We're going after the car body shops. Carmakers and their suppliers want a floor-standing, electric six-axis robot arm that carries a spot welding gun and runs three shifts in dust and weld spatter. They order a whole line at a time and compare bids on payload, reach and lost hours, so aim for the middle of the market: sensible on cost, but not at the price of downtime. Plan on 200 a year, gun included.

It has to carry 68 kg at the tool, gun included, with the wrist 2 m out from the swivel axis. It should swing through at least 240°, and make a 90° swing fully loaded in under 2 seconds. The gun must come back to the same spot within ±0.5 mm, tip at least 110° off the line of the forearm in any direction, and squeeze with at least 1.8 kN. The whole thing must stay under 2.5 t, with its feet on a 1.1 × 1.6 m foundation plate, held by M24 anchors. After a power cut it must know where it is without a homing run, because the gun may be inside a car body. A fitter must be able to change any motor without taking the arm apart.

Some things are fixed. The tool flange is ISO 9409-1-125-6-M10, and electrodes have the 19 mm ISO 1089 taper. Air at 6 bar, water at 3 bar and 400 V welding power come from overhead. Our servo cabinet stands apart. It supplies DC motors and 24 V brakes and takes the motors' feedback through two MIL-DTL-5015 connectors of shell size 40, and reads limit signals through an M12 plug.

# The design

**What 68 kg at 2 m does to the joints**

The load isn't at the flange. A gun's centre of gravity sits about 150 mm beyond it and 96 mm below its axis, so I size for 68 kg there. My estimates for the arm are 280 kg for the forearm with its motors and wrist, and 420 kg for the lower arm with the elbow drive.

I choose links of 1,118 and 1,397 mm, with the shoulder 875 mm up. With the lower arm leaning 40° forward, its limit, and the forearm level, the wrist centre is 1,118 × sin 40° + 1,397 = 2,116 mm from the swivel axis. The shoulder then carries 9.81 × (68 × 2.46 + 280 × 1.12 + 420 × 0.45), about 6.6 kN m. The elbow carries 9.81 × (68 × 1.74 + 280 × 0.4), about 2.3 kN m.

**Screws instead of gears at shoulder and elbow**

A reducer on each joint would give more travel, but one for this shoulder, with acceleration on top, is large and dear, and it puts its play straight into the joint. I use ball screws acting on levers. The shoulder's nut swings 265 mm behind the pivot. A 25 N m motor drives the 63 × 10 screw through 3:1 bevels, for about 41 kN continuous and 82 kN peak, against the screw's 95 kN rating.

The lever is shortest at full forward lean, just where the load is greatest. The screw itself would let the arm lean to 52.5°, but there the lever is down to 169 mm and gives 6.9 kN m continuous. The need would be 9.81 × (68 × 2.62 + 280 × 1.29 + 420 × 0.55), about 7.6 kN m, and long powered holds would heat the motor. So the controller ends the lean at 40°, just ahead of the sensor that guards the screw's last 35 mm. The lever is 200 mm there, which gives 8.2 kN m continuous and 16.4 kN m peak. The elbow has a 40 × 10 screw, 48:64 spur gears and a 22 N m motor. Its lever falls to 176 mm at one end and 178 mm at the other, which still gives 2.8 kN m.

The price is travel: 77.5° at the shoulder and 100° at the elbow. The elbow opens to only 147°, so the links never stretch out straight.

Both screws hang on trunnions in needle bearings, so they see no bending from the arm's swing. The elbow screw's free end also runs in a bronze ring inside the push tube, so the nut doesn't have to keep that strut straight alone.

**The swivel**

Three spur stages, 20:90, 17:85 and 17:116, give 153.5:1, so a 2,000 rpm motor swings the arm at 78°/s. The inertia at full reach is at most 1,400 kg m². The 4,460 N m peak torque reaches full speed in 0.43 s, and 90° takes about 1.6 s.

At that peak the last pinion pushes its shaft sideways with about 16 kN. I put a spherical roller bearing in a boss right under the pinion. The overhang is then 49 mm on a 126.5 mm span, and the bearing sees 16.4 × 175.5 / 126.5 = 23 kN from the pinion. The whole gearbox hangs on four pillars and slides on their screws to set the last mesh. A crossed roller ring, 460 × 630 mm, carries the turret. A dog under the main gear trips a sensor at each end of the 270° and then meets a polyurethane block.

**A wrist that tips without a hinge**

A pitch-and-yaw wrist needs side room for its fork, and its pitch axis has stops. I use three rolls whose neighbouring axes stand 61° apart. Half a turn of the middle one tips the tool 122°, and the outside stays a 250 mm ball with only a 1 mm gap between its halves.

Motors at the wrist would load the elbow at full reach, so all three sit above and mostly behind the elbow. Belts and nested shafts take their drive forward. The first two rolls have hollow strain wave reducers behind the elbow. The tool roll has its reducer last, at the flange, which divides the play of its bevels by 80.

The 68 kg asks at most 236 N m of the first roll, 229 N m of the slanted roll and 64 N m of the tool roll. They are rated at 340, 305 and 83 N m.

**Gun**

The gun is a scissor type with its own transformer. Two 80 mm pistons in tandem push 5.4 kN on a 78 mm lever, and the tips stand 190 mm from the pivot, so they close with 5.4 × 78 / 190 = 2.2 kN. The gun hangs in a cradle on two pins through its centre of gravity. It rocks by a degree against two springs, so the tips find the sheet even when the robot is slightly off.

**Castings, and what they ask for**

At 200 a year patterns pay and dies don't, so the bodies are sand cast with draft, and seats are machined. The base is grey iron, which is cheap and heavy where weight does no harm. Turret and lower arm are ductile iron. The lower arm has two hollow sides, 70 mm thick with 16 mm walls. Elbow housing, forearm and wrist shells are aluminium A356, because each kilogram there is paid for twice. The forearm is a box about 200 mm square with 10 mm walls. Most gears and shafts are turned from 42CrMo4 and hobbed or milled, and plates are cut from sheet. Motors, reducers, screws, bearings, belts, sensors and electrodes are bought.

**Cables**

One harness runs from the entry box up through the swivel axis, where it twists over 680 mm of free length, then past the shoulder and over the elbow. None runs along the forearm, so the rolls can't wind one up. The gun's supply leaves upward from a single clamp. Limit sensors are normally closed, so a broken wire reads as a limit reached.

**Putting it together, and mending it**

The swivel gearbox, slewing ring and main gear are built under the top plate and lowered into the base as one. Turret, lower arm, shoulder drive, elbow housing and elbow drive follow, each drive hung on four pins. Then come forearm and wrist, and the three belt stages are stacked from behind, the first two over splines that are in view.

The swivel motor comes out through a hatch. The first two wrist motors leave their nut plates in place, and a hand hole lets the fitter lift the belt off. The third is reached under the rear cover.

**Check against the brief**

- Payload: met. With the wrist 2 m out and the forearm level, the shoulder needs about 5.9 kN m and has 8.8. At the full 40° of lean it needs at most 6.6 kN m and has 6.9 × 200 / 169 = 8.2. The limit costs low reach: 2 m out, the wrist gets down to 1.17 m above the floor, where 52.5° of lean would give 0.71 m.
- Reach: met, 2,116 mm. The changes below that cost lean must leave at least 33° of it, which gives 1,118 × sin 33° + 1,397 = 2,006 mm.
- Swing: met, 270°.
- 90° in 2 s: met by calculation, 1.6 s.
- ±0.5 mm: missed by the sum. The last mesh's 0.06 mm play at 290 mm radius becomes 0.51 mm at the gun's tips, and the stages behind it add 0.2 mm. The swivel alone uses ±0.36 mm at full reach, and the wrist's splines and crown gear up to ±0.37 mm. The last mesh needs a sprung split pinion, which saves ±0.26 mm; the rest has to be tested.
- Tipping: met at 110°, as long as the gun's arms are turned away from the forearm: its lid then clears the corners by 183 × sin 70° − 135 × cos 70° − 90 = 36 mm. The rolls themselves reach 122°, but there the gun's lid can touch the forearm's corners.
- Squeeze: met, 2.2 kN.
- Mass: met by estimate, 2,245 kg with the gun.
- Feet: met, 940 × 1,410 mm, with four 28 mm holes for the M24 anchors. The entry box overhangs the rear foot.
- Position at power-up: met. A geared-down resolver on each motor counts 512 turns, and the main axes use 115, 99 and 56. The rolls use up to 490 while the gun's hoses keep them within a turn either way.
- Motor changes: missed for one of the six. The elbow motor is boxed in between the lower arm and the screw's barrel, so the forearm has to be propped and the drive swung forward off its two lower pins first. The gear plate has to be turned half round, so that the motor lifts out in front of the barrel; the lean and fold this costs must be worked out. Each brake leaves with its motor, so both screws also need a hand-set lock that holds the arm meanwhile, and the gun has to be propped while a wrist motor is out. New belts for the first two rolls still need the stages behind them taken off.
- Interfaces: met. Bolt circle, dowel and 80 mm bore fit the standard, and the tool plate has the standard's 160 mm across; at 150 mm a tool couldn't centre on its outside. Tipped 110°, the plate's rim reaches 190 × cos 70° + 80 × sin 70° = 140 mm behind the wrist centre, and the forearm only begins at 183 mm. The 19 mm tapers, the gun's lines to the overhead supplies, both size 40 sockets and the M12 socket are there too; their pin order must still be matched to our cabinet's.
- Cost: not costed; it must be before release.
- Three shifts: not shown. At 2 m the shoulder screw carries 5.9 / 0.216 = 27 kN, so its rating gives (95 / 27)³, about 44 million turns. That and the belts' life must be set against the weld cycle.
- Dust and spatter: missed so far. The gun's PU hoses and the elbow's rubber bellows need spatter-proof sleeves.

Two more weak spots stay open. Three of the screw drives' four end buffers take an overrun from the slow zone that the sensors guard, but not a crash at full speed; larger ones don't fit under the covers or in the push tube. Those three ends need crash blocks between the castings, outside the screws and sized for full speed with the load on; they may cost some travel. And the harness flexes at the shoulder on a radius of about 90 mm, only 7 times its 13 mm cable, where about 10 is usual. That loop has to be widened to 130 mm, and its life has to be tested.

The model that follows doesn't yet have the turned gear plate, the locks for the two screws, the crash blocks, the split pinion, the sleeves or the wider cable loop, and I won't release it until all of them are in.

design.py (build123d, millimetres) builds the pieces and their assembly, and ends with product, the parts list, where each made piece names the folder of its shop programs. Its other words: bodies: what moves as one, the first standing still; joins: how the copies of a body hold; joints: a tree, each at 0 in the pose drawn; stops: copies that meet at the end of a range; loops: pins that close a linkage; couples: gears, screws, belts and cables; springs: their two ends; order: each copy with the way it comes from, and how far; show: about six seconds of the product at work; stands: false if it is held, hung or bolted down; mounted: what a wall, door or bench holds; along: threaded on before the wire is fixed; yearly: how many are made in a year; spec: the ratings, loads, sizes and flows of such a product; drives: what moves each axis; tools: tool points with their payload; harnesses: wires and cables with their ends, holds and runs, cut to length; tolerances: datums, sizes and fits that matter, by piece. Part 1 of 8:

FILE: design.py
"""Six-axis electric process robot with ball screw shoulder and elbow, a three-roll wrist and a spot welding gun."""

import math
from functools import cache

from build123d import *


# ---- Skeleton and pose
SHOULDER_HEIGHT, ARM_LENGTH, FOREARM_LENGTH, TOOL_FACE = 875, 1118, 1397, 190
SLANT = 61  # between neighbouring wrist axes
LEAN, DROP = 28.5, 31.5  # lower arm from upright, forearm from level
TOOL_YAW, TOOL_DIP = -7, 2
LEAN_RANGE, ELBOW_RANGE = (-37.5, 40), (-57, 43)  # from upright, ended forward by the controller (the screw would go on to 52.5); from square, closing positive
SWIVEL_RANGE = 135  # the three rolls turn without end
ROLLS = {4: "first roll", 5: "slanted roll", 6: "tool roll"}
HOME = dict.fromkeys(("swivel", "shoulder", "elbow", *ROLLS.values(), "equaliser", "gun stroke"), 0)

# ---- Shop standards
DRAFT, STOCK, LEAD_IN, CENTRE_DEPTH = 1.2, 3, 0.5, 3
SLIP, EASY = 0.04, 0.1  # clearance of a slip fit and of a large spigot
SNUG, TIGHT, PRESS = 0.012, 0.015, 0.035  # interference of a thin bearing's ring, of other rings, and of a ground hub
DOWEL_SEAT = {8: 7.97, 12: 11.96}  # for dowels that only their press fit keeps from walking out
DIAMOND_PRESS, DIAMOND_PLAY = 0.02, 0.04  # a diamond pin's shank is p6, and its head e8
PITCH = {3: 0.5, 4: 0.7, 5: 0.8, 6: 1, 8: 1.25, 10: 1.5, 12: 1.75, 16: 2, 20: 2.5}
SHIM, BACKLASH, SPLINE_PLAY = 0.5, 0.06, 0.02  # a shim's nominal thickness; the play of a mesh, and of a spline
TAP_DRILL = {3: 2.5, 4: 3.3, 5: 4.2, 6: 5, 8: 6.8, 10: 8.5, 12: 10.2, 16: 14, 20: 17.5}
CLEAR = {3: 3.4, 4: 4.5, 5: 5.5, 6: 6.6, 8: 9, 10: 11, 12: 13.5, 16: 17.5, 20: 22}
HEAD = {3: 5.5, 4: 7, 5: 8.5, 6: 10, 8: 13, 10: 16, 12: 18, 16: 24, 20: 30}  # ISO 4762
SINK = {4: 8, 5: 9.5, 6: 11, 8: 15, 10: 18, 12: 20, 16: 26, 20: 33}
KEY = {6: (6, 3.5, 2.8), 8: (7, 4, 3.3), 12: (8, 5, 3.3)}  # DIN 6885 width: height, depth in the shaft, depth in the hub
ROOT_FILLET = {0: 0.15, 0.08: 0.05, 0.25: 0.02}  # what the hob's round tip leaves, at heights over the root, in modules

# ---- Base
BASE_REAR, BASE_FRONT, BASE_SIDE = -387, 391, 546  # at the skirt's lower edge
BASE_PLAN = [(BASE_REAR, -BASE_SIDE, 40), (224, -BASE_SIDE, 40), (BASE_FRONT, -343, 40), (BASE_FRONT, 343, 40), (224, BASE_SIDE, 40), (BASE_REAR, BASE_SIDE, 40)]
SKIRT, BASE_TOP, DECK, BASE_WALL, SOLE = 70, 545, 590, 28, 4
SIDE_FOOT, END_FOOT = (430, 705), (680, 470)  # width, reach from the axis
FOOT_TOE, FOOT_RISE, ANCHOR_SEAT, ANCHOR_POCKET = 26, 120, 34, 96
ANCHORS, ANCHOR_HOLE = [(0, -640), (432, 0), (0, 640), (-432, 0)], 28  # for M24 floor anchors
FLOOR_TIES = {"floor": ((0, -204), 90, 37), "gearbox": ((-100, -92), 160, 17)}  # place, heading, bundle
DRAINS = [(x, y) for x in (-150, 150) for y in (-440, 440)]
DECK_SCREWS = [(x, s * y) for x, y in ((-342, 502), (203, 502), (346, 324)) for s in (-1, 1)]
DECK_SINK, DECK_DOWELS = 21, [(-365, 0), (369, 0)]
ENTRY_AT, ENTRY_SIZE, ENTRY_DEPTH, ENTRY_WALL = (-335, 335), (300, 230), 180, 8
ENTRY_WINDOW = [(-120, -80, 20), (60, -80, 20), (60, 80, 20), (-120, 80, 20)]
ENTRY_SCREWS = [(u, v) for u in (-100, 100) for v in (-93, 93)]
ENTRY_LID_SCREWS = [(u, v) for u in (-135, 0, 135) for v in (-100, 100)]
ENTRY_GASKET, ENTRY_EARTHS, EARTH_BOSS, LID_EARTH = 1.5, [(100, 30), (100, -30)], (22, 12), (40, -60)
ENTRY_LID, SOCKET_FACE, SOCKET_PAD, SOCKETS = 4, 151, 96, [(58, 100), (-58, 100)]  # power above, signals below
SOCKET_HOLE, SOCKET_FLANGE, SOCKET_SCREWS = 62, 69.9, [(u, v) for u in (-27.8, 27.8) for v in (-27.8, 27.8)]  # shell size 40 to MIL-DTL-5015
BOARD_SIZE, BOARD_AT, BOARD_T, STANDOFF = (70, 100), -60, 1.6, 10
BOARD_HOLES = [(u, v) for u in (-30, 30) for v in (-45, 45)]
LIMIT_SOCKET_AT, ENTRY_SOCKET_BACK = (70, 0), 20
HATCH, HATCH_Z, REAR_HATCH_Y, FAR_HATCH_X, HATCH_LAP, HATCH_T = (400, 280), 302, 110, -70, 28, 6
HATCH_SCREWS = [(u, v) for u in (-214, 0, 214) for v in (-154, 154)]
MOTOR_PIT = (-316, -155, -10, 305, 40)  # the swivel motor is lowered into it and slid clear of its gearbox
DATA_PLATE, DATA_PLATE_AT, DATA_PLATE_T = (172, 245), (-215, 380), 1.5
DATA_SCREWS = [(u, v) for u in (-78, 78) for v in (-114, 114)]
SERIAL_PLATE, SERIAL_PLATE_AT, SERIAL_PITCH = (110, 50), (270, 130), 96  # its place is measured from the data plate

# ---- Swivel drive
SLEW_BORE, SLEW_SPLIT, SLEW_OD, SLEW_WIDTH, SLEW_INNER_PCD, SLEW_OUTER_PCD = 460, 544, 630, 56, 496, 596
PILOT, SLEW_FIT = 3, 0.2  # the ring's centring diameters are e8
SLEW_TOP = BASE_TOP + PILOT
HUB_FACE, GEAR_SEAT, MAIN_GEAR_WIDTH = SLEW_TOP + 4, SLEW_TOP - SLEW_WIDTH - 8, 45
MAIN_GEAR_Z = GEAR_SEAT + PILOT - MAIN_GEAR_WIDTH
TURRET_HUB, DECK_BORE, MAIN_GEAR_BORE, PINION_BORE = 530, 560, 450, 40
FIRST_STAGE, SECOND_STAGE, FINAL_STAGE = (2.5, 20, 90), (3, 17, 85), (5, 17, 116)  # module, pinion, wheel
OUTPUT_AT, LAYSHAFT_AT, SWIVEL_MOTOR_AT = (0, 332.5), (-153, 332.5), (-235.5, 222.5)
CASE_Z, CASE_HEIGHT, CASE_FLOOR, CASE_LID = 270, 95, 25, 25
CASE_PLAN = [(*OUTPUT_AT, 158), (*LAYSHAFT_AT, 143), (*SWIVEL_MOTOR_AT, 104)]
CASE_SCREWS = [(145, 332.5), (30, 474), (-200, 454), (-322, 250), (-235.5, 131.5), (-60, 169)]
CASE_DOWELS, CASE_DRAINS, MOTOR_PAD = [(102, 435), (-283, 345)], [(90, 290), (-215, 400)], 196
LID_PLAN = [(305, 160, 25), (305, 260, 40), (150, 492, 40), (-260, 492, 40), (-342, 410, 40), (-342, 100, 25), (-150, 100, 30), (-50, 160, 30)]
BOSS_D, BOSS_FLAT, BOSS_PCD, BOSS_SPIGOT, BOSS_LIP = 150, 50, 118, (96, 8), 4  # it carries the bearing under the pinion; its flat faces the stop block
BOSS_SCREW_ANGLES = range(-30, 211, 40)
OUTPUT_COLLAR, RING_ROOM = 54, 1  # the shoulders of wheel and bearing on the output shaft; the end room over that bearing
PILLARS, PILLAR_D = [(280, 200), (135, 450), (-280, 430), (-316, 126)], 48
DOG_AT, DOG_RADII, DOG_ANGLE, DOG_T, DOG_DOWEL_PITCH = (0, -SLEW_INNER_PCD / 2), (186, 266), 9, 50, 48
STOP_BLOCK, STOP_BLOCK_T = [(17.4, 210.5), (62.6, 280, 3)], 45  # its half to +x
STOP_SCREWS, STOP_DOWELS, STOP_DOWEL = [(0, 230), (-16, 258), (16, 258)], [(-39, 267), (39, 267)], (12, 40)
BUFFER, BUFFER_ANGLE, BUFFER_SCREW, BUFFER_BUSH = (80, 100, 40), 33, 80, 12  # width, length, height; its face from +y; its screw from that face
SWIVEL_SWITCH_R, SWIVEL_SWITCH_ANGLES, LID_TIES = 335, (125, 55), [((-284, 190), -90), ((262, 272), -75)]
LID_HOLES = [(-248, 474), (190, 380), (235, 255), (-322, 380)]  # they hold the lid while it is cut

# ---- Turret
TURNTABLE_D, TURNTABLE_Z, TURNTABLE_PARTING, TURNTABLE_RIM, TURNTABLE_TOP, CABLE_HOLE = 700, DECK + 4, DECK + 12, 624, 642, 90
LUG_IN, LUG_OUT = 110, 150  # cheeks and trunnion lugs
CHEEK = [(218, 615), (207, 732, 150), (95, 965, 110), (-60, 1015, 100), (-262, 1015, 12), (-382, 853, 30), (-342, 795, 20), (-201, 803, 15), (-138, 668, 40), (-178, 615)]
WING_PAD_Z, CHEEK_SLOPE, CHEEK_SWITCH_Y = CHEEK[3][1] + 4, 25.7, 132
REAR_SWITCH_X, FRONT_SWITCH_AT, WING_TIE = -226, (157, 843), (-75, 131)
COVER_HOLLOW, COVER_HOLLOW_FLOOR = [(290, -56, 21), (268, 0, 74), (290, 56, 21)], 603  # the elbow's gear cover dips in while the shoulder's buffer gives
NUT_TRUNNION = (-265, 870)
GREASE_CUP_R, GREASE_ANGLE = 304, 52.5
GREASE_WAY_Z, GREASE_HOLE, GROMMET = 607, 6, (48, 20)
TURRET_HOLES = [(s * x, t * y) for x, y in ((45, 180), (172, 66)) for s in (-1, 1) for t in (-1, 1)]  # they hold it while it is cut, and are then plugged

# ---- Main pivots and trunnions
PIVOT_BEARING = (80, 140, 28.25)  # taper roller bearing 30216
PIVOT_SHOULDER, PIVOT_SEAL, PIVOT_SHANK, PIVOT_BOSS = 137, 12, 90, 106
PIN_FLANGE_T, PIVOT_JOURNAL = 14, 79.98  # g6, so that the pin draws out of its cone
NEEDLE, NEEDLE_SEAL, NEEDLE_RACE = (40, 50, 30), 4, 39.995  # the raceway is h5
TRUNNION_SHANK, TRUNNION_FLANGE, TRUNNION_PCD, TRUNNION_REACH, TRUNNION_BOSS = 60, 98, 79, 43, 88
TRUNNION_SHOULDER = TRUNNION_REACH - 1.2  # a thrust washer and its play
PIN_LIP, PIN_HEAD_T = 4, 5  # the heads of the lower arm's pins
DOG_SCREW, DOG_POINT, DOG_HOLE = (16, 30), (12, 8), (12.1, 10)  # the set screws that lock those pins, to ISO 4028

# ---- Lower arm: x forward, z from the shoulder to the elbow
ARM_IN, ARM_OUT, ARM_SEAT, ARM_WALL = 160, 230, 234, 16
BARREL_HALF, HEAD_HALF, LUG_REACH, LUG_BOSS = ARM_IN - 3, LUG_OUT - TRUNNION_REACH, 62, 76
BARREL_LUG, HEAD_LUG, HEAD_LUG_R = BARREL_HALF + LUG_REACH, HEAD_HALF + LUG_REACH, 52
LUG_SHOULDER = TRUNNION_SHOULDER + LUG_REACH - TRUNNION_REACH
PIVOT_LOCK, LUG_LOCK, LOCK_THREAD = 56, 43, 30  # how far the set screws lie under the bosses' faces, and their thread
HEAD_TRUNNION, BARREL_TRUNNION = (-200, 533), (275, 300)
LUGS = [(BARREL_TRUNNION, BARREL_LUG), (HEAD_TRUNNION, HEAD_LUG)]
# Each side swells from its outline on the inner face to a narrow crown
ARM_SIDE = [(0, 0, 105), (330, 60, -150), (*BARREL_TRUNNION, 66), (206, 452, -92), (0, ARM_LENGTH, 106), (278, 930, 400), (-306, 655, -200), (42, 430, 200), (138, 280, 300)]
ARM_CROWN = [(0, 0, 58), (226, 50, -130), (128, 238, 50), (185, 440, -135), (0, ARM_LENGTH, 58), (338, 930, 400), (-346, 655, -300), (114, 420, 200), (206, 280, 300)]
ARM_ROOM = [(-10, 180, 100), (115, 250, 62), (190, 425, -98), (24, 975, 60), (-40, 975, 62), (-306, 655, -220), (44, 420, 180), (14, 270, 154)]
CORE_WINDOWS = [(-40, 60, 135, 225), (-70, -16, 360, 440), (-55, 45, 900, 1000)]  # in the inner walls
CABLE_WINDOW, ROOM_SLOPE = (-66, -8, 610, 790), (28, 32)  # the room's draft and edge radius
CLAMPING_BOSS, CLAMPING_BOSS_D = ARM_CROWN[2][:2], 70
WEB, WEB_FROM, WEB_TO, TONGUE_FROM = 18, 345, 850, 165
RIBS, RIB_HEIGHT = (700, 841), 62
BACK_WALL = (-104, -84, 450, 560)  # x from, to; z from, to
ARM_HOLES = [(95, 725), (95, 790), (95, 855)]
ARM_CLAMP_Z, SIDE_CLAMP_AT, WEB_TIE_Z, RIB_TIE_X, ARM_EARTH = 190, (-32, 870), 430, 30, (34, 285)

# ---- Shoulder drive: z along the screw from the head's trunnion
LEAD = 10
SHOULDER_SCREW, SHOULDER_SCREW_END, SHOULDER_THRUST, SHOULDER_THRUST_PCD = 63, -608, (50, 140, 54), 112
SHOULDER_NUT = (95, 70, 135, 20, 115)  # body, its length, flange, its thickness, bolt circle
HEAD_D, HEAD_ROOM, HEAD_BOTTOM, HEAD_APEX, HEAD_TOP, HEAD_LID_PCD, HEAD_MOTOR_FACE = 186, 160, -45, 130, 172, 173, 135
SHOULDER_LOCK_NUT, SHOULDER_BUFFER, TAIL_WASHER_T = (35, 58, 20), (72, 45), 11  # a buffer at each end: diameter, length
SPIRAL_ENDS, SPIRAL_RING_T, HEAD_SEAL = (88, 77.5), 5, (65, 85, 10)
HEAD_WHEEL_BORE, HEAD_KEY, HEAD_PIN_AT, HEAD_PLUG, CARRIER_TOP = 40, 40, 108, (-55, 0), 256
HEAD_DRAIN, HEAD_LEVEL = (0, 30), (0, 105)  # the oil's plugs in the rear and in the far wall
HEAD_TIE, HEAD_TIE_PAD = (-8, 85), 98  # holds the motor's cables on the rear wall

# ---- Elbow drive: z along the screw from the barrel's trunnion
ELBOW_SCREW, ELBOW_SCREW_TIP, ELBOW_THRUST, ELBOW_THRUST_PCD = 40, 425, (30, 100, 38), 80
ELBOW_NUT, NUT_PILOT, ELBOW_STOP, END_BUFFER = (63, 55, 93, 15, 78), 4, (52, 6), 32
ELBOW_BUFFER, BUFFER_PLATE = (70, 95, 45), (66, 98, 3)  # bore, outside, length
TIP_BEARING_AT, GUIDE_LENGTH, GUIDE_PLAY, GUIDE_NOTCH = 9, 12, 0.06, (6, 3)  # the notches' width and depth
BARREL_PORT_Z, BARREL_FLOOR, BREATHER_Z, BREATHER_THREAD = 143, -106, 84, 20  # the port faces the nut's nipple when the elbow is square
GEAR_COVER_PLUG, GEAR_COVER_LEVEL, GEAR_PLATE_FILLER = (-75, -52), (-75, 20), (-54, 70)  # the oil's drain, level plug and breather
BARREL_D, BARREL_ROOM, BARREL_FOOT, BARREL_SEAT, BARREL_TOP, BARREL_PCD = 134, 102, -135, -124, 190, 117
BARREL_OVAL, BARREL_BELLY, BARREL_PORT_FACE = [(0, -42, 69), (0, 42, 69)], -84, 87  # the housing above the thrust bearing, and the bellows on it
BARREL_WALL, BARREL_SIDE = BARREL_OVAL[1][2] - BARREL_ROOM / 2 - 2, sum(BARREL_OVAL[1])
ELBOW_STAGE, ELBOW_GEAR_WIDTH, ELBOW_GEAR_Z, ELBOW_WHEEL_BORE, ELBOW_MOTOR_X = (2.5, 48, 64), 24, -190, 25, -140
GEAR_PLATE_T, GEAR_COVER_DEPTH = 25, 47
GEAR_PLATE = [(0, 0, 101), (-192, 54, 25), (-192, -54, 25)]
GEAR_COVER_SCREWS = [(91, 0), (0, 91), (0, -91), (-207, 36), (-207, -36)]
YOKE_X, YOKE_DEPTH, YOKE_BRIDGE, YOKE_INSIDE = 275, 320, 55, 115
YOKE_SECTION = [(66, -YOKE_DEPTH - STOCK, 14), (66, 26 - YOKE_DEPTH, 10), (46, YOKE_BRIDGE - YOKE_DEPTH, 10)]  # sloped to pass the elbow housing
YOKE_ARM = [(0, 0, 56), (-48, -YOKE_DEPTH + 17, 20), (48, -YOKE_DEPTH + 17, 20)]
PUSH_TUBE_D, PUSH_TUBE_BORE, PUSH_TUBE_LENGTH, PUSH_TUBE_PCD = 95, 55, 351, 78
PUSH_TUBE_NECK, PUSH_TUBE_VENT, END_CAP_T = (63, 154), (8, 40), 7  # the neck's diameter and length; the vents' diameter and height
RAIL_X, RAIL_Y, RAIL_SECTION, RAIL_FROM, RAIL_TO = -15, 231, (50, 10), 103, 710
RAIL_SCREWS, RAIL_SWITCHES, RAIL_TIE = (120, 150), (314, 649), (-16, 481)
YOKE_OUTSIDE, CUFF = YOKE_INSIDE + 36, 12
SWITCH_DOG = [(0, -255), (0, -393), (32, -393, 3), (32, -333, 3), (10, -333, 5), (10, -255)]  # out from the yoke's far arm
SWITCH_DOG_T, SWITCH_DOG_SCREWS = 25, [(RAIL_X, -270), (RAIL_X, -300)]

# ---- Elbow housing and forearm: x from the elbow to the wrist
HOUSING_HALF, HOUSING_FRONT, HOUSING_FLANGE, HOUSING_PCD, TUNNEL = 110, 365, 256, 226, 130
FOREARM_SCREWS = [(y, z) for y in (-82, 82) for z in (-82, 82)]
FOREARM_DOWELS = [(0, -90), (0, 90)]
FOREARM_SEAT, FOREARM_SEAT_FROM, FOREARM_WASHER, DRIVER_HOLE = HOUSING_FRONT - 30, 65, (17, 30, 4), 18
FOREARM_ROOT, FOREARM_NOSE, FOREARM_WALL, FOREARM_SEAM, NECK_END = 210, 200, 10, 995, 182
FOREARM_END = FOREARM_LENGTH - NECK_END
STUD_RING = (86, 12, 26)  # takes the studs that hold both castings while they are cut: its bore, and its depths from the joint face
FOREARM_SCOOP, HOUSING_SCOOP = [(-112, 384, 520, 42), (-57, 412, 438, 32)], [(-122, 58, 178, 42), (-71, 124, 146, 32)]  # z, x from and to, half width
ELBOW_CLAMP_AT, ELBOW_BRACKET_SCREWS = (160, 255), [(160, -30), (160, 30)]

# ---- Wrist drive: one stage for each roll, in a row behind the elbow
STAGE_X = {4: -132, 5: -252, 6: -360}  # the face that carries reducer and motor
STAGE_WALL, CASE_WALL, REAR_COVER = 15, 9, 52
BELT_PITCH, BELT_LINE, BELT_SECTION, BELT_GROOVE, PULLEY_WIDTH = 8, 0.686, (12, 2.6), (5, 3.6), 14  # 8M to ISO 13050
MOTOR_TEETH, PULLEY_TEETH = 32, {4: 38, 5: 32, 6: 44}  # the motor's pulley comes out with it
BELT_AT, PULLEY_HUB = {4: 50, 5: 37.5, 6: 27}, (37, 13.5)  # how far the pulleys lie behind the mounting face
MOTOR_SLIDE, MOTOR_NUT_T = 2, 8  # a motor slides this far each way to tension its belt
KEEPER_PCD, KEEPER_SHOULDER, KEEPER_WASHER, KEEPER_HOLE = 124, (8, 10), (8.4, 16, 1.6), 12.5  # two shoulder screws keep a nut plate when its motor is off
HAND_HOLE, HAND_LAP, HAND_COVER_T, HAND_SCREWS = (72, 60), 11, 2, [(u, v) for u in (-41, 41) for v in (-35, 35)]
MOTOR_PLACE = {4: (240, 50), 5: (300, 90), 6: (240, 130)}  # distance from the forearm's axis, angle from +y
LARGE_REDUCER = dict(flange=195, thick=16, pcd=180, screw=6, screws=12, body=160, depth=44, face=32, tail=52, bore=52, shaft=62, output=134, output_pcd=100, output_screw=8, hub=70, hub_pcd=61)  # size 45
SMALL_REDUCER = dict(flange=147, thick=11, pcd=132, screw=5, screws=8, body=115, depth=32.5, face=25, tail=39.5, bore=36, shaft=44, output=97, output_pcd=72, output_screw=5, hub=54, hub_pcd=45)  # size 32
TOOL_REDUCER = dict(body=112, length=45, pcd=103, spigot=80, output=68, output_pcd=57, pilot=30, bore=19)  # flat unit size 32; it is the last part of the front neck
REDUCER = {4: LARGE_REDUCER, 5: SMALL_REDUCER}
REDUCTION = {4: 100, 5: 80, 6: 80}
TUBE, INNER_SHAFT = {4: (70, 7), 5: (45, 7.5)}, 12  # diameter, wall
SPLINE_MODULE, SPLINE_TEETH, SPLINE_BORE, TUBE_HUB = 1.25, {4: 54, 5: 34}, {4: 50, 5: 20}, {4: 40, 5: 28}
SPLINE_NOSE, HOB_ROOM, SPLINE_COLLAR = 3, 14, 12
TUBE_FRONT = {4: 216, 5: 180, 6: 68}  # from the wrist centre
STEADIES, STEADY_SLEEVE = (500, 920, 1340), 9  # bearings that keep the inner shaft from whirling, from the wrist centre
CROSS_PIN, PULLEY_BOSS = (4, 20), (24, 12)
FLUTED_SCREWS = [(-112, -65), (0, -130), (112, -65)]  # they are reached along flutes in the gearcase's underside
ROLL_CASE_SCREWS = FLUTED_SCREWS + [(-64, 114), (220, 250), (220, 125), (107, 240)]
ROLL_CASE_DOWELS, HOUSING_DOWELS = [(-130, 0), (65, -112)], [(-113, 0), (113, 0)]
# Gearcase, rear plate and cover share one rounded outline; the gearcase arches over the tool roll's motor, and runs out into the roll case
REAR_PLAN = [(0, 30, 136), (162, 147, 83), (160, 250, 85), (140, 320, 66), (0, 290, 96), (-186, 306, 50), (-168, 120, 76)]
ARCH, GEARCASE_NOSE, GEARCASE_EDGES = 75, 18, (2, 2, 2, 16, 18, 22, 6, 6)  # how far the front edge is rounded, along the case and at each circle of its plan
COVER_EDGE, COVER_SEAT = 38, 16
REAR_SCREWS = [(-28, -91), (142, 9), (233, 150), (178, 358), (-70, 364), (-208, 337), (-124, 30)]
REAR_SHORT_SCREWS = [(-176, 38), (-230, 120), (-225, 240)]
GEARCASE_DOWELS = [(-70, -73), (229, 273)]
SIGHT_PLUG, VENT, VENT_WIDTH = (-222, 22), [(-196, 306), (-136, 306)], 12  # in the roll case's side, and in the gearcase's face

# ---- Wrist: z along the slanted axis from the wrist centre
BALL, BALL_ROOM, NECK_D, FRONT_NECK_END = 125, 108, 115, 125
ROLL_BEARING = dict(bore=80, split=123, od=165, inner=(0, 22), outer=(0, 21), inner_pcd=97, outer_pcd=148)
ROLL_DOWEL = (8, 50)  # four, through tube flange and bearing ring into the neck: 3.7 kN each when the brake stops the first roll
SLANT_BEARING = dict(bore=170, split=202, od=236, inner=(-2, 16), outer=(1, 17), inner_pcd=186, outer_pcd=220)
CROWN_BACK, CROWN_DOWEL_ANGLES = 25, (-112.5, 112.5)
SHELL_SCREW_ANGLES, SHELL_SCREW_SEAT, SHELL_NOTCH = range(45, 316, 45), 34, 10
REAR_POLE, FRONT_POLE = (-96, 134, 160, 147), (111, 92, 114, 103)  # seat, opening, cover, bolt circle
POLE_BOSS, POLE_TOP, POLE_SCREWS = 78, 132, [(-7, 0), (7, 0)]
GREASE_PLUGS = [(-29, 66), (29, 66)]
NECK_POCKET, NECK_POCKET_WIDTH, NECK_POCKET_FLOOR = [(-7, 144), (7, 144)], 32, 48
LARGE_BEVELS = dict(teeth=(16, 33), angle=180 - SLANT, cone=(60, 82.5), play=0.04)  # the wheel is a crown gear
SMALL_BEVELS = dict(teeth=(16, 24), angle=SLANT, cone=(41, 50), play=0.12)  # they run ahead of the tool roll's reducer
HEAD_BEVELS = dict(teeth=(16, 48), angle=90, cone=(67, 80), play=0.12)
SLANT_SHAFT, SLANT_SHAFT_HALF, SLANT_KEY, POLE_BEARING_AT, SLANT_PINION_BORE = 20, 75, (45, 63), 92, 27
PINION_BEARING_AT, TAIL_BEARING_AT, INNER_BEARING_AT, INNER_PINION_END = 102, 178, 58, 88
TOOL_PINION_BEARINGS, TOOL_KEY, TOOL_PINION_END = (89, 115), (131, 149), 154
MIDDLE_PINS, INNER_PIN, DRIFT_HOLES = 198, 78, [(0, -25), (0, 25)]
TOOL_PLATE_D, TOOL_PCD, TOOL_BORE, TOOL_BORE_DEPTH = 160, 125, 80, 7  # rim, bolt circle and dowel to ISO 9409-1-125-6-M10
BEARINGS = {"61801": (12, 21, 5), "61804": (20, 32, 7), "61806": (30, 42, 7), "61810": (50, 65, 7), "61811": (55, 72, 9), "61907": (35, 55, 10), "6207": (35, 72, 17),
            "BS2-2209": (45, 85, 28), "3904": (20, 37, 13), "3911": (55, 80, 19)}

# ---- Gun: x from the tool face, z up
GUN_HALF, GUN_PLATE, ADAPTER_T, GUN_TOP, GUN_BOTTOM, GUN_ARM_T = 70, 10, 25, 80, -125, 40
SHELF = (238, 335, -205, -190)  # x from, to; z from, to
GUN_SIDE = [(30, GUN_TOP), (30, GUN_BOTTOM), (36, -182, 6), (135, -210, 20), (180, -265, 20), (245, -265, 20), (305, -228, 6), (305, -190, 4), (222, -190, 8), (222, GUN_TOP)]
SHELF_SCREWS, SHELF_DOWEL = [(250, -197.5), (292, -197.5)], (275, -197.5)
ADAPTER_HALF, EQUALISER_PIVOT, EQUALISER_STOP = 90, (150, -96), (42, -62)  # the pivot runs through the gun's centre of gravity
ADAPTER_EDGE = [(ADAPTER_HALF, GUN_BOTTOM), (ADAPTER_HALF, 0), (73, GUN_TOP - 5)]  # narrowed above the cheeks, to pass the forearm; the lid rocks over it
CRADLE, CRADLE_T = [(0, 0, 3), (0, GUN_BOTTOM, 3), (184, GUN_BOTTOM, 30), (184, -57, 30), (72, -57, 20), (25, 0, 6)], 15
CRADLE_SCREWS, CRADLE_DOWELS = ([(ADAPTER_T / 2, z) for z in levels] for levels in ((-112, -62, -12), (-87, -37)))
EQUALISER_BUSH, EQUALISER_COLLAR = (20, 23), (30, 1.5)  # bore and outside; the flange and its thickness, to ISO 3547
EQUALISER_SHANK, EQUALISER_FLANGE, EQUALISER_PCD, EQUALISER_SHIM = 25, (52, 6), 39, 1
STOP_PIN, EQUALISER_PLAY, SIDE_PLAY = (12, 30), 2, 0.1
EQUALISER_SPRING, SPRING_POCKETS = dict(wire=2, outer=20, active_coils=4.5, free_length=35, fitted_length=23), [(-30, 58), (30, 58)]
TRANSFORMER, NEAR_WINDOW, FAR_WINDOW = (30, 206, -120, GUN_TOP), (75, 165, 5, 58), (66, 186, -52, 0)
GLAND_AT, GLAND_RISE, TRANSFORMER_PORTS, PORT_FACE, GUN_CLAMP_Z = (92, -28), 22, [(135, -36), (170, -36)], 88, 64  # on the far side
TRANSFORMER_SCREWS = [(x, z) for x in (55, 185) for z in (-90, 34)]
TERMINAL_COVER, TERMINAL_COVER_T, TERMINAL_SCREWS = (-66, 66, 5, 70), 3, [(y, z) for y in (-50, 50) for z in (18, 56)]  # y from, to; z from, to
GUN_LID_SCREWS = [(x, y) for x in (50, 190) for y in (-50, 50)]
PAD_Z, FIXED_ARM_SCREWS, FIXED_ARM_SEATS = -130, [(88, 0), (186, 0)], (-185, -155)  # a screw in the heel and one in the toe
SPRING_WASHER = (13, 29, 3)  # DIN 6796, pressed flat
SHUNT, SHUNT_PLATE, SHUNT_PITCH, SHUNT_X, SHUNT_PAD = (50, 12), (20, 5), 20, 188, (210, -25)  # width and thickness; the pad's x and z
ARM_TIP_Z, JAW_TOP, ELECTRODE_X = (-390, -393.5), -205, (136, 210)  # the moving tip rises into line as it closes
ELECTRODE, ELECTRODE_D, ELECTRODE_FACE = (20, 17, 11), 13, 6  # straight below the socket, bend radius, tip
ELECTRODE_NECK = 12
ELECTRODE_TAPER, ELECTRODE_BORE, WATER_TUBE = (19, 25), 9, (6, 58)  # 1 in 10 to ISO 1089; diameter and length in the arm
WATER_ROOM, WATER_PORTS, WATER_FITTING = (12, 48), (65, 40), 20  # inlet and return, above the arm's tip
FIXED_ARM = [(55, PAD_Z), (55, FIXED_ARM_SEATS[0]), (118, FIXED_ARM_SEATS[0], 12), (114, -364, 20), (123, ARM_TIP_Z[0]), (149, ARM_TIP_Z[0]), (155, -368, 20), (156, -336, 30), (167, -305, 30),
             (165, FIXED_ARM_SEATS[1], 6), (201, FIXED_ARM_SEATS[1]), (201, PAD_Z)]
MOVING_ARM = [(177, JAW_TOP, 2), (184, -345, 40), (197, ARM_TIP_Z[1]), (223, ARM_TIP_Z[1]), (229, -370, 20), (229, -336, 12), (311, -314, 8), (311, -272, 8), (241, -268, 12), (232, JAW_TOP, 4)]
GUN_PIVOT, GUN_PIN, GUN_PIN_END, GUN_BUSH, CYLINDER_X, CLEVIS_Z, CLEVIS_TOP = (210, -237), 20, 16, 25, 288, -252, -216
CYLINDER_D, CYLINDER_TOP, CYLINDER_THREAD, CYLINDER_PCD, CYLINDER_SPIGOT = 88, 138, (96, 104), 72, 40
AIR_PORTS, AIR_PORT_REACH = (12, 120), 58
GUN_OPEN, GUN_CLOSED = -6, 7.25  # new tips meet at that stroke; the piston has 14
LINK_EYE, LINK_WIDTH, LINK_T, LINK_BUSH, FORK_ROOT = (294, -300), 24, 20, 14, 274  # the link stands in line with the rod when the tips meet
CLEVIS_SECTION, CLEVIS_GAP, CLEVIS_ROOT, CLEVIS_PIN = (30, 66), LINK_T + 1, CLEVIS_TOP - 22, 12

# ---- Motors: DC servo units with brake, tachometer, resolver, and a second resolver that is geared down 512 to 1
MAIN_FLANGE = dict(spigot=130, pcd=165, screw=10, thick=14, square=142, shaft=24, reach=55, first=45)
WRIST_FLANGE = dict(spigot=95, pcd=115, screw=8, thick=12, square=0, shaft=19, reach=50, first=-22.5, neck=(100, 46))
SWIVEL_MOTOR = dict(MAIN_FLANGE, body=144, length=210, key=8, sockets=[("side", 70), ("side", 130)])
SHOULDER_MOTOR = dict(MAIN_FLANGE, body=130, length=400, reach=48, key=0, sockets=[("side", 160), ("side", 80)], clock=65)  # its sockets face the rear
ELBOW_MOTOR = dict(MAIN_FLANGE, body=130, length=400, key=8, sockets=[("tail", -25), ("tail", 25)])
LONG_WRIST_MOTOR = dict(WRIST_FLANGE, body=124, length=295, key=6, sockets=[("side", 215), ("tail", 0)])
SHORT_WRIST_MOTOR = dict(WRIST_FLANGE, body=124, length=215, reach=62, key=6, sockets=[("side", 150), ("tail", 0)])
WRIST_MOTOR = {4: SHORT_WRIST_MOTOR, 5: LONG_WRIST_MOTOR, 6: LONG_WRIST_MOTOR}
MOTOR_CAP, MOTOR_SOCKET, MOTOR_FLUTE, SET_SCREW_AT = 40, 22, 15, 18

# ---- Switches and cable clamps
SWITCH, SWITCH_SOCKET, LIMIT_CHANNELS = (118, 40, 40), 12, range(1, 7)
SWITCH_HOLES = [(13, 15), (-47, -15)]  # two of the four at 30 x 60 to EN 50041
DRUM, DRUM_CAP, DRUM_AXIS, DRUM_FACE = (80, 76), 14, 46, 20  # the round sensor on the wing: diameter and length, its cap, the height of its axis, its face from the foot's middle
DRUM_FOOT, DRUM_BOX, DRUM_SCREWS = (-28, 78, 10), (92, 34, 84), [(50, -8), (68, -8)]  # foot: from, to, thickness; terminal box: end, bottom, top
DRUM_SOCKET = (26, 52)  # on the box's end
LARGE_CLAMP = dict(bore=32, width=71, half=29, holes=52, screw=70)  # DIN 3015
SMALL_CLAMP = dict(bore=21.3, width=50, half=18, holes=33, screw=45)
CLAMP_LENGTH, BRACKET = 30, (80, 160, 10, 76)  # foot, upright, thickness, length
BASE_CLAMP, TURRET_CLAMP = 142, 75  # heights on the bracket
EARTH_WASHER = (6.4, 11, 0.7)  # DIN 6798 A
TIE_BRIDGE = (14, 9)  # of a tie mount: distance from its screw, height
BRACKET_SCREWS = [(x, LARGE_CLAMP["half"] + 52) for x in (-22, 22)]


# ======== Sketches and features

TOP, FRONT, NEAR = Plane.XY, Plane.YZ, Plane.XZ  # their normals: +z, +x, -y
CUT = Mode.SUBTRACT


def sin(degrees):
    return math.sin(math.radians(degrees))


def cos(degrees):
    return math.cos(math.radians(degrees))


def tan(degrees):
    return math.tan(math.radians(degrees))


def polar(radius, angle, about=(0, 0)):
    return about[0] + radius * cos(angle), about[1] + radius * sin(angle)


def ring(pcd, count, start=0, about=(0, 0)):
    return [polar(pcd / 2, start + 360 * k / count, about) for k in range(count)]


def pair(pitch, about=(0, 0)):
    return ring(pitch, 2, 0, about)


def outline(corners, inset=0):
    """A polygon through corners (u, v) or (u, v, radius)."""
    with BuildSketch() as sketch:
        points = [c[:2] for c in corners]
        clockwise = sum(a[0] * b[1] - a[1] * b[0] for a, b in zip(points, points[1:] + points[:1])) < 0
        Polygon(*(points[::-1] if clockwise else points), align=None)
        for u, v, radius in (c for c in corners if len(c) > 2 and c[2]):
            fillet(sketch.vertices().sort_by_distance((u, v, 0))[0], radius)
        if inset:
            offset(amount=-inset)
    return sketch.sketch


def oblong(u0, u1, v0, v1, radius=0):
    return outline([(u0, v0, radius), (u1, v0, radius), (u1, v1, radius), (u0, v1, radius)])


def centred(width, height, radius=0):
    return oblong(-width / 2, width / 2, -height / 2, height / 2, radius)


def round_at(d, at=(0, 0)):
    with BuildSketch() as sketch:
        with Locations(at):
            Circle(d / 2)
    return sketch.sketch


def wrapped(circles, inset=0):
    """Arcs and tangents round circles (u, v, radius), anticlockwise; a negative radius is a hollow."""
    circles = [((u, v), r - inset) for u, v, r in circles]
    pairs = list(zip(circles, circles[1:] + circles[:1]))
    leave = [math.degrees(math.atan2(b[1] - a[1], b[0] - a[0]) - math.acos((ra - rb) / math.dist(a, b))) for (a, ra), (b, rb) in pairs]
    with BuildSketch() as sketch:
        with BuildLine():
            for k, ((a, ra), (b, rb)) in enumerate(pairs):
                turn = (leave[k] - leave[k - 1]) % 360 - (360 if ra < 0 else 0)
                ThreePointArc(*(polar(ra, leave[k - 1] + turn * f, a) for f in (0, 0.5, 1)))
                Line(polar(ra, leave[k], a), polar(rb, leave[k], b))
        make_face()
    return sketch.sketch


def prism(plane, sketch, start, end, draft=0, edge=0, mode=Mode.ADD):
    """Extrudes a sketch between two levels of a plane; it narrows by draft and its far edge is rounded."""
    with BuildPart() as slab:
        extrude(sketch, amount=abs(end - start), dir=(0, 0, 1), taper=draft)
        if edge:
            fillet(slab.faces().sort_by(Axis.Z)[-1].edges(), edge)
    solid = slab.part if end > start else slab.part.mirror(Plane.XY)
    add(solid.moved(plane.offset(start).location), mode=mode)


def between(foot, crown, share):
    return [[a + (b - a) * share for a, b in zip(low, high)] for low, high in zip(foot, crown)]


def run_out(plane, foot, crown, start, end, inset=0):
    """Lofts straight from the wrapped circles of a foot to those of its crown."""
    loft([wrapped(between(foot, crown, k / 5), inset).face().moved(plane.offset(start + (end - start) * k / 5).location) for k in range(6)])


def swell(plane, foot, crown, start, end):
    """The same in a quarter round, which leaves the foot with draft."""
    sections = []
    for angle in range(4, 85, 16):
        share, rise = ((side(angle) - side(4)) / (side(84) - side(4)) for side in (cos, sin))
        sections.append(wrapped(between(foot, crown, share)).face().moved(plane.offset(start + (end - start) * rise).location))
    loft(sections)


def discs(plane, d, start, end, at=((0, 0),), mode=Mode.ADD):
    low = plane.offset(min(start, end))
    add([Solid.make_cylinder(d / 2, abs(end - start), low.shift_origin(low.from_local_coords(p))) for p in at], mode=mode)


def centre_hole(end, inward):
    revolved([(0, end), (CENTRE_DEPTH * tan(30), end), (0, end + inward * CENTRE_DEPTH)], mode=CUT)


def holes(plane, d, start, end, at=((0, 0),)):
    discs(plane, d, start, end, at, CUT)


def tapped(plane, size, face, end, at=((0, 0),)):
    """Blind threads, drilled two pitches deeper."""
    holes(plane, size, face, end, at)
    holes(plane, TAP_DRILL[size], end, end + math.copysign(2 * PITCH[size], end - face), at)


def sunk(plane, size, face, seat, end, at):
    """Counterbored holes for cap screws."""
    holes(plane, SINK[size], face, seat, at)
    holes(plane, CLEAR[size], seat, end, at)


def revolved(points, plane=TOP, at=(0, 0), mode=Mode.ADD):
    """Revolves corners (radius, level) or (radius, level, fillet) about a plane's normal."""
    section = outline(points).moved(Plane.XZ.location)
    with BuildPart() as body:
        revolve(section.faces(), Axis.Z)
    add(body.part.moved(plane.location * Pos(*at)), mode=mode)


def seat(plane, d, face, floor, at=(0, 0)):
    """A fitted bore with its lead-in chamfer."""
    lead = math.copysign(LEAD_IN, floor - face)
    revolved([(0, face), (d / 2 + LEAD_IN, face), (d / 2, face + lead), (d / 2, floor), (0, floor)], plane, at, CUT)


def blend(casting, radius):
    """Fillets the corners where the last feature meets the rest."""
    fillet(casting.edges(Select.NEW), radius)


def faced(plane, level, beyond):
    """Takes the stock between two levels off a casting."""
    holes(plane, 4000, level, beyond)


def broken(points):
    """Chamfers the square outer corners of an anticlockwise section."""
    points = [p for k, p in enumerate(points) if math.dist(p, points[k - 1]) > 1e-6]
    result = []
    for a, b, c in zip(points[-1:] + points, points, points[1:] + points[:1]):
        into, out = Vector(b) - Vector(a), Vector(c) - Vector(b)
        if b[0] > 0 and min(into.length, out.length) > 2.2 * LEAD_IN and into.normalized().cross(out.normalized()).Z > 0.999:
            result += [tuple(Vector(b) + way.normalized() * LEAD_IN)[:2] for way in (-into, out)]
        else:
            result.append(b)
    return result


def steps(start, *rounds):
    """Section corners of diameters (d, end level) that follow each other from a start level."""
    levels = [start, *(end for _, end in rounds)]
    return [(d / 2, z) for (d, _), a, b in zip(rounds, levels, levels[1:]) for z in (a, b)]


def turned(start, outside, inside=None):
    """A turned body along z: outer and inner diameters (d, end level), rising from start."""
    revolved(broken(steps(start, *outside) + steps(start, *(inside or [(0, outside[-1][1])]))[::-1]))


def keyseat(d, width, start, end):
    """An end-milled seat on the +x side of a shaft along z, for a key from start to end."""
    with BuildSketch() as slot:
        with Locations((0, (start + end) / 2)):
            SlotCenterToCenter(abs(end - start), width, rotation=90)
    prism(FRONT, slot.sketch, d / 2 - KEY[width][1], d / 2 + 1, mode=CUT)


def keyway(d, width):
    prism(TOP, oblong(0, d / 2 + KEY[width][2], -width / 2, width / 2), -BASE_TOP, BASE_TOP, mode=CUT)


def core_d(module, teeth):
    """The body of a spur gear, just under its roots."""
    return module * (teeth - 2.5) - 0.4


def involute(angle):
    return math.tan(angle) - angle


def gap_angle(module, teeth, r, play):
    """Half the angle, in radians, of a gap between 20 degree involute teeth at a radius; each gear gives half of the play."""
    pitch = module * teeth / 2
    return (math.pi * module + play) / 4 / pitch - involute(math.radians(20)) + involute(math.acos(pitch * cos(20) / r))

def spur_teeth(module, teeth, start, end, play=BACKLASH):
    """Adds a rim of hobbed 20 degree involute teeth; one gap is centred on +x."""
    pitch, root = module * teeth / 2, module * (teeth / 2 - 1.25)
    half = (math.pi * module + play) / 4
    form = math.hypot(root, 1.25 * module / tan(20))

    def flank(r, fill):
        run = math.sqrt(max(r * r - root * root, 0))
        angle = gap_angle(module, teeth, r, play) if r > form else math.atan(run / root) - (run - half + 1.25 * module * tan(20)) / pitch
        return polar(r, math.degrees(angle - fill / r))

    side = [flank(root + module * h, module * ROOT_FILLET.get(h, 0)) for h in (0, 0.08, 0.25, 0.55, 0.9, 1.3, 1.8, 2.25)]
    other, step = [(x, -y) for x, y in side[::-1]], 360 / teeth
    tooth = [Edge.make_spline([Vector(p) for p in other]), Edge.make_three_point_arc(other[-1], (root, 0), side[0]), Edge.make_spline([Vector(p) for p in side]),
             Edge.make_three_point_arc(side[-1], polar(pitch + module, step / 2), Vector(other[0]).rotate(Axis.Z, step))]
    rim = Face(Wire([edge.moved(Rot(0, 0, step * k)) for k in range(teeth) for edge in tooth]), [Wire.make_circle(root - 1.5)])
    add(Solid.extrude(rim.moved(Pos(0, 0, start)), (0, 0, end - start)))


def spline_bore(teeth):
    """The corners of a broached involute spline; one tooth is centred on +x."""
    radii = [SPLINE_MODULE * (teeth / 2 + height) for height in (-0.9, 0.1, 1.2)]
    side = [(r, math.degrees(gap_angle(SPLINE_MODULE, teeth, r, -3 * SPLINE_PLAY))) for r in radii]
    return [polar(r, 360 * k / teeth + s * angle) for k in range(teeth) for s in (-1, 1) for r, angle in side[::s]]


class Bevel:
    """One straight bevel gear of a pair, with full-depth 20 degree spherical involute teeth and a round root:
    apex at the origin, body toward -z, one gap centred on +x."""

    def __init__(self, pair, which):
        self.teeth, mate = pair["teeth"][which], pair["teeth"][1 - which]
        self.inner, self.outer = pair["cone"]
        self.cone = round(math.degrees(math.atan2(sin(pair["angle"]), mate / self.teeth + cos(pair["angle"]))), 2)
        self.module = 2 * self.outer * sin(self.cone) / self.teeth
        self.half_gap = (math.pi + pair["play"] / self.module) / 2 / self.teeth
        self.tip, self.root = self.module, -1.3 * self.module
        circles = ((h, *self.flank(h)) for h in (-self.module * k / 50 for k in range(20, 56)))
        self.root_r, self.low = min(((across ** 2 + (height - self.root) ** 2) / 2 / (height - self.root), h) for h, across, height in circles)
        self.dished = self.cone > 45
        self.front = math.floor(self.point(0, self.root, self.inner).Z) - 2 * self.dished
        self.back = math.floor(self.point(0, self.root, self.outer).Z) - 1 - 8 * self.dished

    def point(self, across, height, distance):
        """A point of the outer tooth section, drawn in toward the apex to a cone distance."""
        return Vector(self.outer * sin(self.cone) + height * cos(self.cone), across, height * sin(self.cone) - self.outer * cos(self.cone)) * (distance / self.outer)

    def flank(self, height):
        """The flank's point (across, height) in the outer tooth section, near a height over the pitch cone."""
        pitch = math.radians(self.cone)
        base, lean = math.asin(sin(self.cone) * cos(20)), pitch + math.atan(height / self.outer)

        def unrolled(angle):
            return math.acos(math.cos(angle) / math.cos(base)) / math.sin(base) - math.acos(math.tan(base) / math.tan(angle))

        turn = self.half_gap - unrolled(pitch) + unrolled(max(lean, base))
        x, y, z = math.sin(lean) * math.cos(turn), math.sin(lean) * math.sin(turn), math.cos(lean)
        stretch = self.outer / (x * sin(self.cone) + z * cos(self.cone))
        return stretch * y, stretch * (x * cos(self.cone) - z * sin(self.cone))

    def build(self, hub, bore):
        """The blank with its hub and bore, each (d, distance from the apex), and then the gaps."""
        heel = self.point(0, self.tip, self.outer)
        back = max(self.back, heel.Z - (heel.X - hub[0][0] / 2) * tan(self.cone))
        rim = [(heel.X - (heel.Z - back) / tan(self.cone), back), (heel.X, heel.Z)]
        if self.dished:
            toe = self.point(0, self.tip, self.inner)
            rim += [(toe.X, toe.Z), (toe.X - (toe.Z - self.front) / tan(self.cone), self.front)]
        else:
            rim += [(heel.X * self.front / heel.Z, self.front)]
        revolved(broken(steps(back, *((d, -t) for d, t in hub))[::-1] + rim + steps(self.front, *((d, -t) for d, t in bore))))
        self.cut_gaps()

    def cut_gaps(self):
        side, ends = [self.flank(self.low + (1.1 * self.tip - self.low) * k / 7) for k in range(8)], []
        for distance in (0.8 * self.inner, self.outer + 0.5):
            left, right = ([self.point(s * across, height, distance) for across, height in side] for s in (-1, 1))
            over, root = self.point(0, self.tip + self.module, distance), Edge.make_three_point_arc(left[0], self.point(0, self.root, distance), right[0])
            ends.append(Wire([root, Edge.make_spline(right), Edge.make_line(right[-1], over), Edge.make_line(over, left[-1]), Edge.make_spline(left)]))
        gap = Solid.make_loft(ends, ruled=True)
        add([gap.moved(Rot(0, 0, 360 * k / self.teeth)) for k in range(self.teeth)], mode=CUT)


SLANT_PINION, CROWN = Bevel(LARGE_BEVELS, 0), Bevel(LARGE_BEVELS, 1)
TOOL_PINION, TOOL_IDLER = Bevel(SMALL_BEVELS, 0), Bevel(SMALL_BEVELS, 1)
HEAD_PINION, HEAD_WHEEL = Bevel(HEAD_BEVELS, 0), Bevel(HEAD_BEVELS, 1)

# Faces that lean with the base's draft, and the necks of the wrist shells
REAR_WALL = Plane((BASE_REAR + (ENTRY_AT[1] - SKIRT) * tan(DRAFT), *ENTRY_AT), x_dir=(0, -1, 0), z_dir=(-cos(DRAFT), 0, sin(DRAFT)))
HATCH_INSET = (HATCH_Z - SKIRT) * tan(DRAFT)
HATCHES = [Plane((BASE_REAR + HATCH_INSET, REAR_HATCH_Y, HATCH_Z), x_dir=(0, -1, 0), z_dir=REAR_WALL.z_dir),
           Plane((FAR_HATCH_X, BASE_SIDE - HATCH_INSET, HATCH_Z), x_dir=(-1, 0, 0), z_dir=(0, cos(DRAFT), sin(DRAFT)))]
FRONT_WALL = Plane((BASE_FRONT - (DATA_PLATE_AT[1] - SKIRT) * tan(DRAFT), *DATA_PLATE_AT), x_dir=(0, 1, 0), z_dir=(cos(DRAFT), 0, sin(DRAFT)))
REAR_NECK = Plane((0, 0, 0), x_dir=(0, 1, 0), z_dir=(sin(SLANT), 0, -cos(SLANT)))
FRONT_NECK = Plane((0, 0, 0), x_dir=(0, 1, 0), z_dir=(sin(SLANT), 0, cos(SLANT)))
NECK_SIDE = Plane((0, 0, 0), x_dir=(0, -1, 0), z_dir=(cos(SLANT), 0, sin(SLANT)))

# Pads of the shoulder's sensors, whose heads are turned outward to see the lower arm's sides arrive
SWITCH_PADS = [Plane((REAR_SWITCH_X, -CHEEK_SWITCH_Y, WING_PAD_Z), x_dir=(1, 0, 0)),
               Plane((FRONT_SWITCH_AT[0], CHEEK_SWITCH_Y, FRONT_SWITCH_AT[1]), x_dir=(sin(CHEEK_SLOPE), 0, -cos(CHEEK_SLOPE)), z_dir=(cos(CHEEK_SLOPE), 0, sin(CHEEK_SLOPE)))]

# Grease goes from the cup inward through the turntable, and down its hub into the slewing ring
GREASE_WAY = Plane((0, 0, GREASE_WAY_Z), x_dir=(0, 0, 1), z_dir=polar(1, GREASE_ANGLE))
GREASE_CUP_AT, GREASE_INLET = polar(GREASE_CUP_R, GREASE_ANGLE), polar(SLEW_INNER_PCD / 2, GREASE_ANGLE)
BARREL_PORT = FRONT.rotated((0, 0, -30))

DECK_HOLES = ring(SLEW_OD + 30, 4, 45)  # they hold the top plate while it is cut, and are then plugged
GEAR_HOLES = ring(SLEW_INNER_PCD, 4, 45)  # they hold the main gear while it is cut
STUD_HOLES, SIDE_STUD_HOLES = ring(108, 4, 45), [(135, 30), (205, -20), (342, 0)]  # they hold the forearm and the elbow housing while these are cut
CASE_STUD_HOLES, STUD_RECESS = {4: ring(229, 2, 92.5) + ring(229, 2, 137.5), 5: [(-100, 0), (100, 0), (40, 140), (170, 190)]}, (20, 8)  # they hold the cases while they are cut
TOOL_SCREWS, TOOL_DOWEL = ring(TOOL_PCD, 6, 30), polar(TOOL_PCD / 2, -60)
TOOL_REDUCER_SCREWS, TOOL_PLATE_SCREWS = ring(TOOL_REDUCER["pcd"], 12, 15), ring(TOOL_REDUCER["output_pcd"], 8)
CROWN_DOWELS = [polar(SLANT_BEARING["outer_pcd"] / 2, angle) for angle in CROWN_DOWEL_ANGLES]
ROLL_DOWELS = ring(ROLL_BEARING["inner_pcd"], 4, 22.5)
KEEPERS = ring(KEEPER_PCD, 2, 90 - WRIST_FLANGE["first"])
INNER_SHAFT_END = FOREARM_LENGTH - STAGE_X[6] + BELT_AT[6] + PULLEY_WIDTH + PULLEY_BOSS[1]
REAR_PIN = INNER_SHAFT_END - PULLEY_BOSS[1] / 2
ARM_SHUNT_SCREWS, PAD_SHUNT_SCREWS = ring(SHUNT_PITCH, 2, 90, (SHUNT_X, 0)), pair(SHUNT_PITCH, (0, SHUNT_PAD[1]))
DRESS_Y = GUN_HALF + GUN_PLATE + LARGE_CLAMP["half"]
STOP_SLOT, STOP_SLOT_WIDTH = [(x, EQUALISER_STOP[1] + EQUALISER_PLAY / 2) for x in (ADAPTER_T, EQUALISER_STOP[0] + 2)], STOP_PIN[0] + EQUALISER_PLAY  # open to the rear
LINK_EYES = [(CYLINDER_X, CLEVIS_Z), LINK_EYE]
ADAPTER = ADAPTER_EDGE + [(-y, z) for y, z in ADAPTER_EDGE[::-1]]


def motor_at(axis):
    return polar(*MOTOR_PLACE[axis])


def switch_screws(at, heading):
    return [polar(v, heading + 90, polar(u, heading, at)) for u, v in SWITCH_HOLES]


def water_ports(which):
    return [(ELECTRODE_X[which], ARM_TIP_Z[which] + rise) for rise in WATER_PORTS]


def pulley_d(teeth):
    return teeth * BELT_PITCH / math.pi - 2 * BELT_LINE


def hub_at(axis):
    """How far a reducer's output face lies from the wrist centre."""
    return FOREARM_LENGTH - STAGE_X[axis] - REDUCER[axis]["face"]


def tube_rear(axis):
    return hub_at(axis) - TUBE_HUB[axis] - HOB_ROOM - SPLINE_COLLAR


def motor_screws(flange, about=(0, 0)):
    return ring(flange["pcd"], 4, flange["first"], about)


def boss_screws(about=(0, 0)):
    return [polar(BOSS_PCD / 2, angle, about) for angle in BOSS_SCREW_ANGLES]


def shell_screws(pcd):
    return [polar(pcd / 2, a) for a in SHELL_SCREW_ANGLES]


# ======== Base

@cache
def base_shape():
    with BuildPart() as side_feet:
        prism(TOP, centred(SIDE_FOOT[0], 2 * SIDE_FOOT[1], 20), SOLE, FOOT_RISE + 10, DRAFT)
        slope = [(SIDE_FOOT[1] + 1, 0), (SIDE_FOOT[1] + 1, FOOT_TOE), (BASE_SIDE - 6, FOOT_RISE)]
        prism(FRONT, outline(slope + [(-u, v) for u, v in slope[::-1]]), -SIDE_FOOT[0], SIDE_FOOT[0], mode=Mode.INTERSECT)
        for s in (-1, 1):
            prism(TOP, oblong(-ANCHOR_POCKET / 2, ANCHOR_POCKET / 2, s * (BASE_SIDE + 20), s * 800, 25), FOOT_RISE + 10, ANCHOR_SEAT, 3, 5, CUT)
    with BuildPart() as end_feet:
        prism(TOP, centred(2 * END_FOOT[1], END_FOOT[0], 20), SOLE, FOOT_RISE + 10, DRAFT)
        slope = [(END_FOOT[1] + 1, 0), (END_FOOT[1] + 1, FOOT_TOE), (BASE_FRONT - 12, FOOT_RISE)]
        prism(NEAR, outline(slope + [(-u, v) for u, v in slope[::-1]]), -END_FOOT[0], END_FOOT[0], mode=Mode.INTERSECT)
        for s in (-1, 1):
            prism(TOP, oblong(s * (BASE_FRONT + 2), s * 600, -ANCHOR_POCKET / 2, ANCHOR_POCKET / 2, 25), FOOT_RISE + 10, ANCHOR_SEAT, 3, 5, CUT)
    with BuildPart() as base:
        prism(TOP, outline(BASE_PLAN), SKIRT, BASE_TOP + STOCK, DRAFT)
        add([side_feet.part, end_feet.part])
        blend(base, 8)
        for x, y in ANCHORS:  # levelling pads
            wide, deep = (190, 50) if x == 0 else (30, 300)
            prism(TOP, oblong(x - wide, x + wide, y - deep, y + deep, 15), SOLE, -STOCK, 5)
    return base.part
